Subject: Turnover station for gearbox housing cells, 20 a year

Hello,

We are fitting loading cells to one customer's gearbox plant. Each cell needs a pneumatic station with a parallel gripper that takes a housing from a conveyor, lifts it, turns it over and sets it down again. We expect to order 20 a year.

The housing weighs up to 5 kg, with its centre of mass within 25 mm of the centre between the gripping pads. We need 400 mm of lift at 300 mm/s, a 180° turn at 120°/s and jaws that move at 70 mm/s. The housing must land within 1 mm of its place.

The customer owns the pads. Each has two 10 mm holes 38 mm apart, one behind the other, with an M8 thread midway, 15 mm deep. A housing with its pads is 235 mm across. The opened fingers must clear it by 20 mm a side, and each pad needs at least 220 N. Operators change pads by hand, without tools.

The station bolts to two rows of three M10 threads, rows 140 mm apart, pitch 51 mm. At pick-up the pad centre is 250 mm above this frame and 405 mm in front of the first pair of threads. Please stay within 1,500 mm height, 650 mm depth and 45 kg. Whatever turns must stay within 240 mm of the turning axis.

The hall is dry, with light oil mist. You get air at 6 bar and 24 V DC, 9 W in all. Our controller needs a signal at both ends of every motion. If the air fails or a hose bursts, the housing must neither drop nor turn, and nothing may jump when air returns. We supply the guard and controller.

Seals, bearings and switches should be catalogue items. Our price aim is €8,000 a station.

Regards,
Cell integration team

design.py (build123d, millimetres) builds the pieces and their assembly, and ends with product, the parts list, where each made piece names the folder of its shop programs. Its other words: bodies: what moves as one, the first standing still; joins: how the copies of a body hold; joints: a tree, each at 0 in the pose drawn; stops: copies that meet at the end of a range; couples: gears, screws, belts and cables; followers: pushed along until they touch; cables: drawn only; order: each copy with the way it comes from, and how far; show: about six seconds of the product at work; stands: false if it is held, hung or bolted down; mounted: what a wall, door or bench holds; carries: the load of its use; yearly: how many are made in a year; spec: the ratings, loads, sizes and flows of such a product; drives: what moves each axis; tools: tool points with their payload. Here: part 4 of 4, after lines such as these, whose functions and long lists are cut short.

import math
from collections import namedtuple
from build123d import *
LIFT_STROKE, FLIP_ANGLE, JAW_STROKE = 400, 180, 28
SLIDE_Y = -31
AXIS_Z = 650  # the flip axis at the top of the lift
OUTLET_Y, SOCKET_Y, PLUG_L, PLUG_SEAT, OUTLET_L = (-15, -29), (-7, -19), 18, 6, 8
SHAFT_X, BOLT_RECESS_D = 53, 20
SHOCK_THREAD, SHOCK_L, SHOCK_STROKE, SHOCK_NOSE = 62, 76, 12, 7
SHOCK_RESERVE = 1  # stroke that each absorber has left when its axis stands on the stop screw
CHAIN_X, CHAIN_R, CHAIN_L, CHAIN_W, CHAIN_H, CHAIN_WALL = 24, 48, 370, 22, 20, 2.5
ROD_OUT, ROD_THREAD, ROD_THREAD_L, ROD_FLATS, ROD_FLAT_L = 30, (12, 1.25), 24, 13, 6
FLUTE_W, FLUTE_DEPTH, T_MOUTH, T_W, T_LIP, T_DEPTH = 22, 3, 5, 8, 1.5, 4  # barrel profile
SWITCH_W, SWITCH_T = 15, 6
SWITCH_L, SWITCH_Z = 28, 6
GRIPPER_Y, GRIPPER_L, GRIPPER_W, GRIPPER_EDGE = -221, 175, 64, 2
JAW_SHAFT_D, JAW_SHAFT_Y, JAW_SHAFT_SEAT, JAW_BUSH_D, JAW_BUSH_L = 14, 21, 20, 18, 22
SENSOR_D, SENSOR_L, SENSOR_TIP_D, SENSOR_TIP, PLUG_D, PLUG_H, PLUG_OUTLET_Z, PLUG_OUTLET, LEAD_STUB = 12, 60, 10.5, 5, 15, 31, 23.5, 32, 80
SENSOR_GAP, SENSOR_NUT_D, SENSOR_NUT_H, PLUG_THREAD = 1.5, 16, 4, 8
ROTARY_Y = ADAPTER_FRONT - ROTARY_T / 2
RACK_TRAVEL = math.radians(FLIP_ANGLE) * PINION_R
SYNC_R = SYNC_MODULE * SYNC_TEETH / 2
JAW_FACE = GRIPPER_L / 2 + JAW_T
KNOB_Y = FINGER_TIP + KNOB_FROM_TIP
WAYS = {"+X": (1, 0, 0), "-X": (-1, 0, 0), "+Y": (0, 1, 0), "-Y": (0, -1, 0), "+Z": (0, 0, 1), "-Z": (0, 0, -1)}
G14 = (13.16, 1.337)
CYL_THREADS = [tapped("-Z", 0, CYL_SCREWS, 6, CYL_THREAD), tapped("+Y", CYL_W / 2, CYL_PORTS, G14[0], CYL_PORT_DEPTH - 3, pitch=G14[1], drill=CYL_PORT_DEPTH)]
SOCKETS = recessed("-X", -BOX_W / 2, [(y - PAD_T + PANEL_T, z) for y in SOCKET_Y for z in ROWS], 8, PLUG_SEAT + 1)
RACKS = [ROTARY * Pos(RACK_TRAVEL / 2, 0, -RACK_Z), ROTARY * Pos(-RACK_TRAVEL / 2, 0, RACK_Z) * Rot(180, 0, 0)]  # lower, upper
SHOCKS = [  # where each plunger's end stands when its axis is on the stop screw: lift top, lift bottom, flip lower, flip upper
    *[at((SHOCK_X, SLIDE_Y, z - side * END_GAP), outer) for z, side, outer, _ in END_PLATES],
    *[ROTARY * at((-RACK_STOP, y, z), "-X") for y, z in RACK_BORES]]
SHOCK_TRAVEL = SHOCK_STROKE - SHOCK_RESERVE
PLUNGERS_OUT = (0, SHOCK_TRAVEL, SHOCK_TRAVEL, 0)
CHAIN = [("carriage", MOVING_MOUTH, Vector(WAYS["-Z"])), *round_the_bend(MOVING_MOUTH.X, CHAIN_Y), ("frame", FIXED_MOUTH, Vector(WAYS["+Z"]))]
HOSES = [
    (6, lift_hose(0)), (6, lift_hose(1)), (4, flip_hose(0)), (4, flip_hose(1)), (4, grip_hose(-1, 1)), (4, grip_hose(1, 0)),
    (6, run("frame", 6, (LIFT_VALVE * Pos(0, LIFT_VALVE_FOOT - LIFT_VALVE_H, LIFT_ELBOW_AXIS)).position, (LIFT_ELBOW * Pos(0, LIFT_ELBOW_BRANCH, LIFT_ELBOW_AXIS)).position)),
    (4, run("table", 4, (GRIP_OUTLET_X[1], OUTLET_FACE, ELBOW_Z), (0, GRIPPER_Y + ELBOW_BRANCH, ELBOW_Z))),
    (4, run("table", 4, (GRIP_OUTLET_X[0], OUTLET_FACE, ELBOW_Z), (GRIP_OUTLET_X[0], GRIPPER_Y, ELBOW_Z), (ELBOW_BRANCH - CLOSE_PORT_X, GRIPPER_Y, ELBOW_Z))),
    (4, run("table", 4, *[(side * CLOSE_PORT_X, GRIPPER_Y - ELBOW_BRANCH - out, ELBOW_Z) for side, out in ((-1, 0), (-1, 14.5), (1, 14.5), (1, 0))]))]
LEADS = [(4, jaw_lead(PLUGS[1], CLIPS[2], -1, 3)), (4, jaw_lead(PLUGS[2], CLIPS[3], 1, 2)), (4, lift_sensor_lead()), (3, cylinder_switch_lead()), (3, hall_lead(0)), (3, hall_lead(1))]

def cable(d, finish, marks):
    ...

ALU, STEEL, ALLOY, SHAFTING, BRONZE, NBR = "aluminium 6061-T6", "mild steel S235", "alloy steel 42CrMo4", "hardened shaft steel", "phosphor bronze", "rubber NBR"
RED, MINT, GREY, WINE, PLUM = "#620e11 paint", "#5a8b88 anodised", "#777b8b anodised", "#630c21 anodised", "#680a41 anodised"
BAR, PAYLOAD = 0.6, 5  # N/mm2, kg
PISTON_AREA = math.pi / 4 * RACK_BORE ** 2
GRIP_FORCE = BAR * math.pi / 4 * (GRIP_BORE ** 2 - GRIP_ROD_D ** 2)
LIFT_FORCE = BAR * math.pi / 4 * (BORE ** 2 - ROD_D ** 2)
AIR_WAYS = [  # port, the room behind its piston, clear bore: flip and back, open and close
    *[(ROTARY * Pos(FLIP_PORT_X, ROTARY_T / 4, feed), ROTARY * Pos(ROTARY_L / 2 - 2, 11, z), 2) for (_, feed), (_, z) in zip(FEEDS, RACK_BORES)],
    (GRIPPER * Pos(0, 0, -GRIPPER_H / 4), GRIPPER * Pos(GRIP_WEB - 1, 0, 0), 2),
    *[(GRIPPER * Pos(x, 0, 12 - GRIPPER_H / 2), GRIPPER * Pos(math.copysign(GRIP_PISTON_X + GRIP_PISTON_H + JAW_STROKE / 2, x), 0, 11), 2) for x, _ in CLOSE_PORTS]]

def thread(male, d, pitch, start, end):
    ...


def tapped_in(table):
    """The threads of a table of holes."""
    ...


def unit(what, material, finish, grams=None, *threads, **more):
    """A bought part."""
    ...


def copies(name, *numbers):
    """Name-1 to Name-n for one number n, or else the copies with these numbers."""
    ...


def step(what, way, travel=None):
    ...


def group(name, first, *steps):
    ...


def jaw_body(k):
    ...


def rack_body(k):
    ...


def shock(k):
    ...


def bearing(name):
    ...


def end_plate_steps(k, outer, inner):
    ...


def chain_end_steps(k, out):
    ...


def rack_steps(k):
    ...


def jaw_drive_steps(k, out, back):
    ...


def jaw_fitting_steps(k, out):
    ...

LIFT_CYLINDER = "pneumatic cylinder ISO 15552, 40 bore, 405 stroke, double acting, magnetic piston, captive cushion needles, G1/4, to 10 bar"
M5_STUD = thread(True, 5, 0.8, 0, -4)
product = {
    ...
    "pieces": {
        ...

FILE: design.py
        **{name: unit(f"inductive proximity sensor M12 x 1, {reach} mm range, not flush, PNP, 24 V DC", "brass C360", "#4e888a paint", 30, thread(True, SENSOR_D, 1, SENSOR_TIP, SENSOR_L + PLUG_THREAD))
           for name, reach in (("Lift sensor", 8), ("Jaw sensor", 4))},
        "Sensor plug": unit("angled M12 cordset plug, A-coded", "TPU", "#1f2b08 plastic", 15, thread(False, SENSOR_D, 1, 0, PLUG_THREAD)),
        "Sensor ring nut": unit("knurled sensor nut M12 x 1", "brass C360", "#1f2b08 paint", 3, thread(False, SENSOR_D, 1, 0, SENSOR_NUT_H)),
        "Sensor nut": unit("hexagon sensor nut M12 x 1", "brass C360", "#1f2b08 paint", 4, thread(False, SENSOR_D, 1, 0, SENSOR_NUT_H)),
        "Hall switch": unit("Hall switch PNP 24 V DC, to be set along its bracket", "PA6-GF30", "#7d8270 plastic", 10),
        "Cylinder switch": unit("magnetic cylinder switch PNP 24 V DC for a T-slot", "PA6-GF30", "#642d06 plastic", 10, thread(False, 3, 0.5, (0, -SWITCH_T, SWITCH_L - 6), (0, T_DEPTH - 0.4, SWITCH_L - 6))),
        "Lift cylinder": unit(LIFT_CYLINDER, "aluminium 6063-T6", GREY, 1375, *tapped_in(CYL_THREADS)),
        "Piston rod": unit(LIFT_CYLINDER, "steel C45", "chrome", 845, thread(True, *ROD_THREAD, 0, -ROD_THREAD_L)),
        "Lift elbow": unit("push-in elbow G1/4 for 6 mm tube", "brass CW617N", "nickel", 25, thread(True, *G14, 0, -5)),
        "Flip fitting": unit("push-in fitting M5 for 4 mm tube", "brass CW617N", "nickel", 4, M5_STUD),
        **{name: unit("push-in elbow M5 for 4 mm tube", "brass CW617N", "nickel", 6, M5_STUD) for name in ("Open elbow", "Close elbow")},
        "Close twin elbow": unit("push-in twin elbow M5 for 4 mm tube", "brass CW617N", "nickel", 9, M5_STUD),
        "Lift valve": unit("double pilot check valve on a G1/4 banjo bolt, meter-out throttles, manual bleeds, 6 mm push-in, to 10 bar", ALU, GREY, 60, thread(True, *G14, 0, -7)),
        "Grip valve": unit("double pilot check valve, meter-out throttles, manual bleeds, 4 mm push-in, to 10 bar", ALU, GREY, 45),
        "Valve terminal": unit("valve terminal, three spring-centred 5/3 exhaust-centre valves 24 V DC 1 W, one with throttles, pilot checks and manual bleeds, 3 to 8 bar", ALU, "dark grey paint", 650),
        "Sensor box": unit("sensor distribution box 24 V DC, six M8 sockets, M23 trunk socket", "PBT-GF30", "yellow plastic", 130, *tapped_in([SOCKETS._replace(pitch=1)])),
        "Lead plug": unit("field-wireable keyed M8 plug, 3 pins", "TPU", "black plastic", 5, thread(True, 8, 1, 0, -PLUG_SEAT)),  # its coupling nut is drawn as one with it
    },
    "stands": False,  # it tips unless it is bolted down, with six M10
    "mounted": ["Base plate-1"],
    "bodies": {
        "frame": ["Base plate-1"],
        "carriage": [
            *[f"{name}-1" for name in ("Saddle", "Piston rod", "Coupling stud", "Coupling socket", "Jam nut", "Coil clip", "Adapter plate", "Flag arm", "Guard ring",
                                       "Flag rod", "Flag collar", "Rotary body", "Stop cap", "Damper cap", "Front bearing outer", "Rear bearing outer", "Bearing retainer")],
            *[c for name in ("Carriage dowel", "Arm screw", "Ring screw", "Flag screw", "Cap seal", "Flip stop screw", "Sealing washer", "Flip stop nut",
                             "Damper lock nut", "Damper sleeve", "Flip fitting", "Hall switch") for c in copies(name, 2)],
            *[c for name in ("Slide bush", "Strike plug", "Adapter screw", "Rotary screw", "Hall screw", "Retainer screw") for c in copies(name, 4)],
            *copies("Rotary cap screw", 12), *copies("Shock absorber", 3, 4), "Clip screw-5",
            "Chain bracket-2", "Chain end-2", *copies("Chain bracket screw", 3, 4), *copies("Chain end screw", 3, 4)],
        "table": [
            *[f"{name}-1" for name in ("Turntable", "Pinion", "Clamp ring", "Front bearing inner", "Rear bearing inner", "Table dowel", "Gripper mount", "Gripper body", "Grip valve", "Open elbow",
                                       "Close twin elbow", "Close elbow", "Sync bearing inner", "Gear cover")],
            *[c for name in ("Nose dowel", "Line bush", "Grip valve screw", "Jaw sensor bracket", "Gripper dowel", "Rod gland", "Gland seal", "Cover screw", "Jaw sensor", "Sensor ring nut", "Sensor nut") for c in copies(name, 2)],
            *[c for name in ("Nose screw", "Mount screw", "Bracket screw", "Gripper screw", "Jaw rod seal") for c in copies(name, 4)],
            *copies("Jaw bush", 8), *copies("Sensor plug", 2, 3), *copies("Lead clip", 3, 4), *copies("Clip screw", 3, 4)],
        "lower rack": rack_body(1), "upper rack": rack_body(2),
        "right jaw": jaw_body(1) + ["Target screw-1"],
        "left jaw": jaw_body(2) + ["Jaw flag-1", *copies("Jaw flag screw", 2)],
        "sync gear": ["Sync gear-1", "Sync bearing outer-1"],
        **{f"knob {k}": [f"Knob-{k}", f"Knob clip-{k}"] for k in (1, 2)},
        **{f"plunger {k}": [f"Shock plunger-{k}"] for k in (1, 2, 3, 4)},
    },

    "joins": [
        *[[name, "Column-1", "weld"] for name in ("Base plate-1", "Column cap-1", "Upper pad-1", "Lower pad-1")],  # MIG fillets, 3 mm leg
        *[[name, "Column-1", "snap"] for name in copies("Grommet", 3)],
        ["Soft start valve-1", "Valve terminal-1", "press"],  # the fitting's collet, which isn't drawn, grips the stem
        *[[name, "Column-1", "crimp"] for name in copies("Large rivet nut", 6) + copies("Small rivet nut", 2)],
        ["Pad dowel-1", "Top plate-1", "press"],
        *[[name, "Saddle-1", "press"] for name in copies("Slide bush", 4) + copies("Strike plug", 4) + copies("Carriage dowel", 2)],
        *[[f"Knob clip-{k}", f"Knob-{k}", "snap"] for k in (1, 2)],
        # Glue is removable thread locker here; on pistons and glands it also seals the thread. Every other screw that rides on the carriage gets it too
        ["Lift sensor-1", "Lift sensor bracket-1", "glue"], ["Coupling stud-1", "Saddle-1", "glue"],
        *[[f"Rack piston-{k + end}", f"Rack-{k}", "glue"] for k in (1, 2) for end in (0, 2)],
        *[[f"{a}-{k}", b, "glue"] for k in (1, 2) for a, b in (("Jaw piston", f"Jaw rod-{k}"), ("Rod gland", "Gripper body-1"))],
        *[[name, "Pinion-1", "press"] for name in copies("Nose dowel", 2) + ["Rear bearing inner-1", "Line bush-2"]],
        ["Front bearing inner-1", "Turntable-1", "press"], ["Table dowel-1", "Turntable-1", "press"], ["Line bush-1", "Turntable-1", "press"],
        *[[name, "Gripper mount-1", "press"] for name in copies("Gripper dowel", 2)],
        *[[name, "Gripper body-1", "press"] for name in copies("Jaw bush", 8)],
        ["Sync bearing outer-1", "Sync gear-1", "press"], ["Sync bearing inner-1", "Gear cover-1", "press"],
        *[[name, f"Jaw-{k}", "press"] for k in (1, 2) for name in [*copies("Finger dowel", 2 * k - 1, 2 * k), f"Key pin-{k}", f"Rack shaft-{k}", f"Jaw shaft-{k}"]],
        *[[f"{name}-{k}", f"Finger-{k}", "press"] for k in (1, 2) for name in ("Round pin", "Diamond pin")],
    ],
    "joints": [
        {"name": "lift", "type": "slide", "on": "frame", "moves": "carriage", "at": [SHAFT_X, SLIDE_Y, AXIS_Z], "axis": [0, 0, 1], "range": [-LIFT_STROKE, 0]},
        {"name": "flip", "type": "hinge", "on": "carriage", "moves": "table", "at": [0, ROTARY_Y, AXIS_Z], "axis": [0, 1, 0], "range": [0, FLIP_ANGLE]},
        {"name": "grip", "type": "slide", "on": "table", "moves": "right jaw", "at": [GRIPPER_L / 2, GRIPPER_Y, AXIS_Z], "axis": [1, 0, 0], "range": [0, JAW_STROKE]},
        {"name": "sync", "type": "hinge", "on": "table", "moves": "sync gear", "at": [0, GRIPPER_Y - JAW_SHAFT_Y, AXIS_Z], "axis": [0, 1, 0]},
        {"name": "left jaw", "type": "slide", "on": "table", "moves": "left jaw", "at": [-GRIPPER_L / 2, GRIPPER_Y, AXIS_Z], "axis": [-1, 0, 0], "range": [0, JAW_STROKE]},
        *[{"name": name, "type": "slide", "on": "carriage", "moves": name, "at": list(rack.position), "axis": WAYS[way], "range": [0, RACK_TRAVEL]}
          for name, rack, way in zip(("lower rack", "upper rack"), RACKS, ("-X", "+X"))],
        *[{"name": f"knob {k}", "type": "hinge", "on": jaw, "moves": f"knob {k}", "at": [side * JAW_FACE, GRIPPER_Y + KNOB_Y, AXIS_Z], "axis": [side, 0, 0]}
          for k, jaw, side in ((1, "right jaw", 1), (2, "left jaw", -1))],
        *[{"name": f"plunger {k + 1}", "type": "slide", "on": "frame" if k < 2 else "carriage", "moves": f"plunger {k + 1}", "at": list((place * Pos(0, 0, SHOCK_NOSE + SHOCK_RESERVE)).position),
           "axis": list(place.z_axis.direction), "range": [out - SHOCK_TRAVEL, out + SHOCK_RESERVE]} for k, (place, out) in enumerate(zip(SHOCKS, PLUNGERS_OUT))],
    ],
    "stops": [
        {"joint": "lift", "at": 0, "between": ["Strike plug-1", "Lift stop screw-1"]},
        {"joint": "lift", "at": -LIFT_STROKE, "between": ["Strike plug-2", "Lift stop screw-2"]},
        {"joint": "flip", "at": 0, "between": ["Rack piston-1", "Flip stop screw-1"]},
        {"joint": "flip", "at": FLIP_ANGLE, "between": ["Rack piston-2", "Flip stop screw-2"]},
        {"joint": "grip", "at": 0, "between": ["Jaw-1", "Gripper body-1"]},
        {"joint": "grip", "at": JAW_STROKE, "between": ["Jaw piston-1", "Rod gland-1"]},
    ],
    "couples": [
        {"follows": "flip", "drive": "lower rack", "ratio": FLIP_ANGLE / RACK_TRAVEL, "between": ["Pinion-1", "Rack-1"]},
        {"follows": "upper rack", "drive": "flip", "ratio": RACK_TRAVEL / FLIP_ANGLE, "between": ["Rack-2", "Pinion-1"]},
        {"follows": "sync", "drive": "grip", "ratio": math.degrees(1 / SYNC_R), "between": ["Sync gear-1", "Rack shaft-1"]},
        {"follows": "left jaw", "drive": "sync", "ratio": math.radians(SYNC_R), "between": ["Rack shaft-2", "Sync gear-1"]},
    ],
    "followers": [{"joint": f"plunger {k + 1}", "between": [f"Shock plunger-{k + 1}", striker], "toward": -1}
                  for k, striker in enumerate(("Strike plug-3", "Strike plug-4", "Rack piston-3", "Rack piston-4"))],
    # Ratings at 6 bar: peak is pressure times area; rated leaves a tenth for the seals, and on the flip 15 % for seals, racks and the slack coil.
    # It gives 7.4 N m rated and 8.7 N m peak at the table, and 120 degrees a second.
    # The grip counts both geared pistons. The long fingers tilt the shafts in their bushes, which leaves 250 N a jaw at the knobs.
    "drives": [
        {"joint": "lift", "by": ["Lift cylinder-1", "Piston rod-1"], "rated": round(0.9 * LIFT_FORCE), "peak": round(LIFT_FORCE), "speed": 300},
        {"joint": "lower rack", "by": ["Rotary body-1", "Rack piston-1"], "rated": round(0.85 * BAR * PISTON_AREA), "peak": round(BAR * PISTON_AREA), "speed": 38},
        {"joint": "grip", "by": ["Gripper body-1", "Jaw piston-1"], "rated": round(1.8 * GRIP_FORCE), "peak": round(2 * GRIP_FORCE), "speed": 70},
    ],
    "carries": [{"on": ["Finger-1", "Finger-2"], "newtons": round(9.81 * PAYLOAD)}],
    "tools": [{"on": "Gripper body-1", "at": [0, GRIPPER_Y + KNOB_Y, AXIS_Z], "payload_kg": PAYLOAD}],
    # Air, 6 bar: from the cabinet's regulator and dump valve through the station's soft-start valve to the terminal's 8 mm fitting. Two 6 mm hoses go to the lift valve, which is screwed into the
    # cylinder's lower port, so that no hose holds the load; two of 4 mm go to the flip, and two to the grip valve, which turns with the gripper.
    # 24 V DC valve rail, 0.25 A, fused 1 A: from the cabinet's safety relay to the terminal's M12 plug, for six coils of 1 W. The station pinches and must stand behind a guard.
    # The guard's switch and the stop button drop this rail and the dump valve: the spools spring to centre, the pilot checks hold lift, flip and grip, and nothing moves when the air returns.
    # The PLC then homes each axis under the soft start's rising pressure. Bleed buttons let the lift down onto its stop for service, and free the flip and the jaws.
    # 24 V DC sensor rail, 0.1 A, fused 1 A: from the PLC to the sensor box's M23 socket. Three-core leads of 0.25 mm2 bring six PNP inputs: lift up, lift down, flip 0, flip 180,
    # jaws closed and jaws open. The PLC lets the table flip only with the lift up. Moving leads are of chain grade; the chain bends no line tighter than ten diameters.
    # The 3 mm lead wears a 4 mm sleeve where its clip grips it, and the lines are tied to the combs of the chain's ends; sleeve and ties aren't drawn
    "cables": [*[cable(d, "#2a62c8 plastic", way) for d, way in HOSES], *[cable(d, "#1f2b08 plastic", way) for d, way in LEADS], cable(CHAIN_H, "black plastic", CHAIN)],
    "order": [
        step("Base plate-1", None), step("Column-1", "+Z", 40), step("Column cap-1", "+Z", 20), step(["Upper pad-1", "Lower pad-1"], "-Y", 40),
        step(copies("Grommet", 3) + copies("Large rivet nut", 4) + copies("Small rivet nut", 2), "-Y", 20), step(copies("Large rivet nut", 5, 6), "+X", 20),
        step("Lift sensor bracket-1", "+X", 60), step(copies("Angle screw", 2), "+X", 30),
        step("Lead clip-1", "-Y", 30), step("Clip screw-1", "-Y", 30),
        chain_end_steps(1, "-X"), step("@chain end 1", "-Y", 30), step(copies("Chain bracket screw", 2), "-Y", 30),
        step("Valve panel-1", "-Y", 30), step(copies("Panel screw", 4), "-Y", 30), step(["Valve terminal-1", "Sensor box-1"], "-Y", 40), step(copies("Unit screw", 4), "-Y", 70),
        step(copies("Lead plug", 6), "-X", 20), step("Soft start valve-1", "-Y", 30), step("Service prop-1", "+Z", 40),

        group("cylinder", ["Lift cylinder-1", "Piston rod-1"], step("Cylinder switch-1", "-Z", 80), step("Switch screw-1", "-Y", 20), step(["Lift valve-1", "Lift elbow-1"], "+Y", 20),
              step("Cylinder mount-1", "-Z", 90), step("Jam nut-1", "-Z", 40)),
        chain_end_steps(2, "+X"),
        group("saddle", "Saddle-1", step(copies("Slide bush", 2) + copies("Strike plug", 1, 3), "+Z", 60), step(copies("Slide bush", 3, 4) + copies("Strike plug", 2, 4), "-Z", 60),
              step(copies("Carriage dowel", 2), "-Y", 30), step("Coupling stud-1", "+Z", 30), step("Coupling socket-1", "+Y", 30),
              step("@chain end 2", "+Y", 30), step("Coil clip-1", "+Y", 30), step([*copies("Chain bracket screw", 3, 4), "Clip screw-5"], "+Y", 30)),
        group("bottom end", "Bottom plate-1", *end_plate_steps(2, "-Z", "+Z")),
        # The piston rod is turned by its flats into the coupling's socket.
        group("slide", "Top plate-1", *end_plate_steps(1, "+Z", "-Z"), step("Pad dowel-1", "+Y", 30), step(copies("Guide shaft", 2), "-Z", 30),
              step(copies("Shaft bolt", 2), "+Z", 50), step("@cylinder", "+Z", 80), step(copies("Head screw", 4), "-Z", 100), step("Lead clip-2", "-Z", 30), step("Clip screw-2", "-Z", 30),
              step("@saddle", "-Z", 600), step("@bottom end", "-Z", 60), step(copies("Shaft bolt", 3, 4), "-Z", 50)),
        step("@slide", "-Y", 60), step(copies("Pad screw", 4), "+Y", 50), step(copies("Lifting eye", 2), "+Z", 40),

        *rack_steps(1), *rack_steps(2),
        group("table", "Turntable-1", step("Table dowel-1", "-Y", 30), step("Bearing retainer-1", "+Y", 30), step(bearing("Front"), "+Y", 20), step("Clamp ring-1", "+Y", 20),
              group("pinion", "Pinion-1", step(copies("Nose dowel", 2), "-Y", 30)), step("@pinion", "+Y", 40), step(copies("Nose screw", 4), "-Y", 40),
              step("Line bush-1", "-Y", 20), step("Line bush-2", "+Y", 20)),
        # Both racks go in from the air side, so that the seals that hold pressure never cross the gear room.
        # A setting pin through the body's back holds each rack while the table goes in with its dowel downward; both pins then come out.
        group("rotary", "Rotary body-1", step(bearing("Rear"), "-Y", 60), step("@rack 1", "+X", 130), step("@rack 2", "+X", 190), step("@table", "-Y", 70), step(copies("Retainer screw", 4), "-Y", 40),
              group("stop cap", "Stop cap-1", step(copies("Cap seal", 2), "-X", 20)), step("@stop cap", "+X", 30), step(copies("Rotary cap screw", 6), "+X", 40),
              step("Damper cap-1", "-X", 30), step(copies("Rotary cap screw", *range(7, 13)), "-X", 40),
              step(copies("Flip stop screw", 2), "+X", 50), step(copies("Sealing washer", 2), "+X", 40), step(copies("Flip stop nut", 2), "+X", 40),
              step(shock(3), "-X", 60), step(shock(4), "-X", 60), step(copies("Damper lock nut", 2), "-X", 80), step(copies("Damper sleeve", 2), "-X", 80),
              step(copies("Flip fitting", 2), "+Y", 20), step(copies("Hall switch", 2), "-Y", 40), step(copies("Hall screw", 4), "-Y", 30)),
        step("Adapter plate-1", "-Y", 50), step(copies("Adapter screw", 4), "-Y", 50), step("@rotary", "-Y", 50), step(copies("Rotary screw", 4), "-Y", 80),
        group("flag", "Flag arm-1", step("Guard ring-1", "+Z", 30), step(copies("Ring screw", 2), "-Z", 40), step("Flag rod-1", "+Z", 50), step("Flag screw-1", "+X", 30),
              step("Flag collar-1", "+Z", 100), step("Flag screw-2", "+X", 30)),
        step("@flag", "-Z", 220), step(copies("Arm screw", 2), "-Z", 40),

        group("mount", "Gripper mount-1", step(copies("Gripper dowel", 2), "+Z", 60), step(copies("Jaw sensor bracket", 2), "+Z", 30), step(copies("Bracket screw", 4), "-Z", 40),
              step([*copies("Lead clip", 3, 4), "Grip valve-1"], "-Y", 20), step(copies("Clip screw", 3, 4) + copies("Grip valve screw", 2), "-Y", 40)),
        step("@mount", "-Y", 40), step(copies("Mount screw", 4), "-Y", 40),
        *jaw_drive_steps(1, "+X", "-X"), *jaw_drive_steps(2, "-X", "+X"),
        group("gear", "Sync gear-1", step(bearing("Sync"), "-Y", 20), step("Gear cover-1", "-Y", 30)),
        # The gear goes in with both jaws shut against the body, which times them.
        group("gripper", "Gripper body-1", *jaw_fitting_steps(1, "+X"), *jaw_fitting_steps(2, "-X"), step("@jaw 1", "+X", 220), step("@jaw 2", "-X", 220),
              step("Jaw screw-1", "+X", 40), step("Jaw screw-2", "-X", 40), step("@gear", "-Y", 40), step(copies("Cover screw", 2), "-Y", 30),
              step(["Open elbow-1", "Close twin elbow-1", "Close elbow-1"], "-Z", 20), step(["Target screw-1", "Jaw flag-1"], "+Z", 30), step(copies("Jaw flag screw", 2), "+Z", 30)),
        step("@gripper", "-Z", 140), step(copies("Gripper screw", 4), "-Z", 120),
        step("@finger 1", "+X", 40), step(copies("Finger screw", 2), "+X", 40), step("@finger 2", "-X", 40), step(copies("Finger screw", 3, 4), "-X", 40),
        step(copies("Sensor nut", 2), "+Y", 30), step(copies("Jaw sensor", 2), "+Z", 70), step(copies("Sensor ring nut", 2), "+Z", 60), step(copies("Sensor plug", 2, 3), "+Z", 30),
        step("Lift sensor-1", "+Y", 60), step("Sensor plug-1", "+Y", 30),
    ],
    "show": [
        {"move": {"grip": JAW_STROKE}, "seconds": 0.4}, {"move": {"lift": -LIFT_STROKE}, "seconds": 1.4}, {"move": {"grip": 0}, "seconds": 0.4},
        {"move": {"lift": 0}, "seconds": 1.4}, {"move": {"lower rack": RACK_TRAVEL}, "seconds": 1.5}, {"move": {"lift": -LIFT_STROKE}, "seconds": 1.4}, {"move": {"grip": JAW_STROKE}, "seconds": 0.4},
    ],
    "spec": {
        "grams": 37000,
        "size": [333, 572, None], "volts": 24, "watts": 9,
        "loads": [{"in": name, "bar": 10 * BAR} for name in ("Rotary body-1", "Gripper body-1")],
        "flows": [{"of": "air", "bar": 10 * BAR, "in": list(port.position), "out": list(room.position), "bore": bore} for port, room, bore in AIR_WAYS],
    },
}
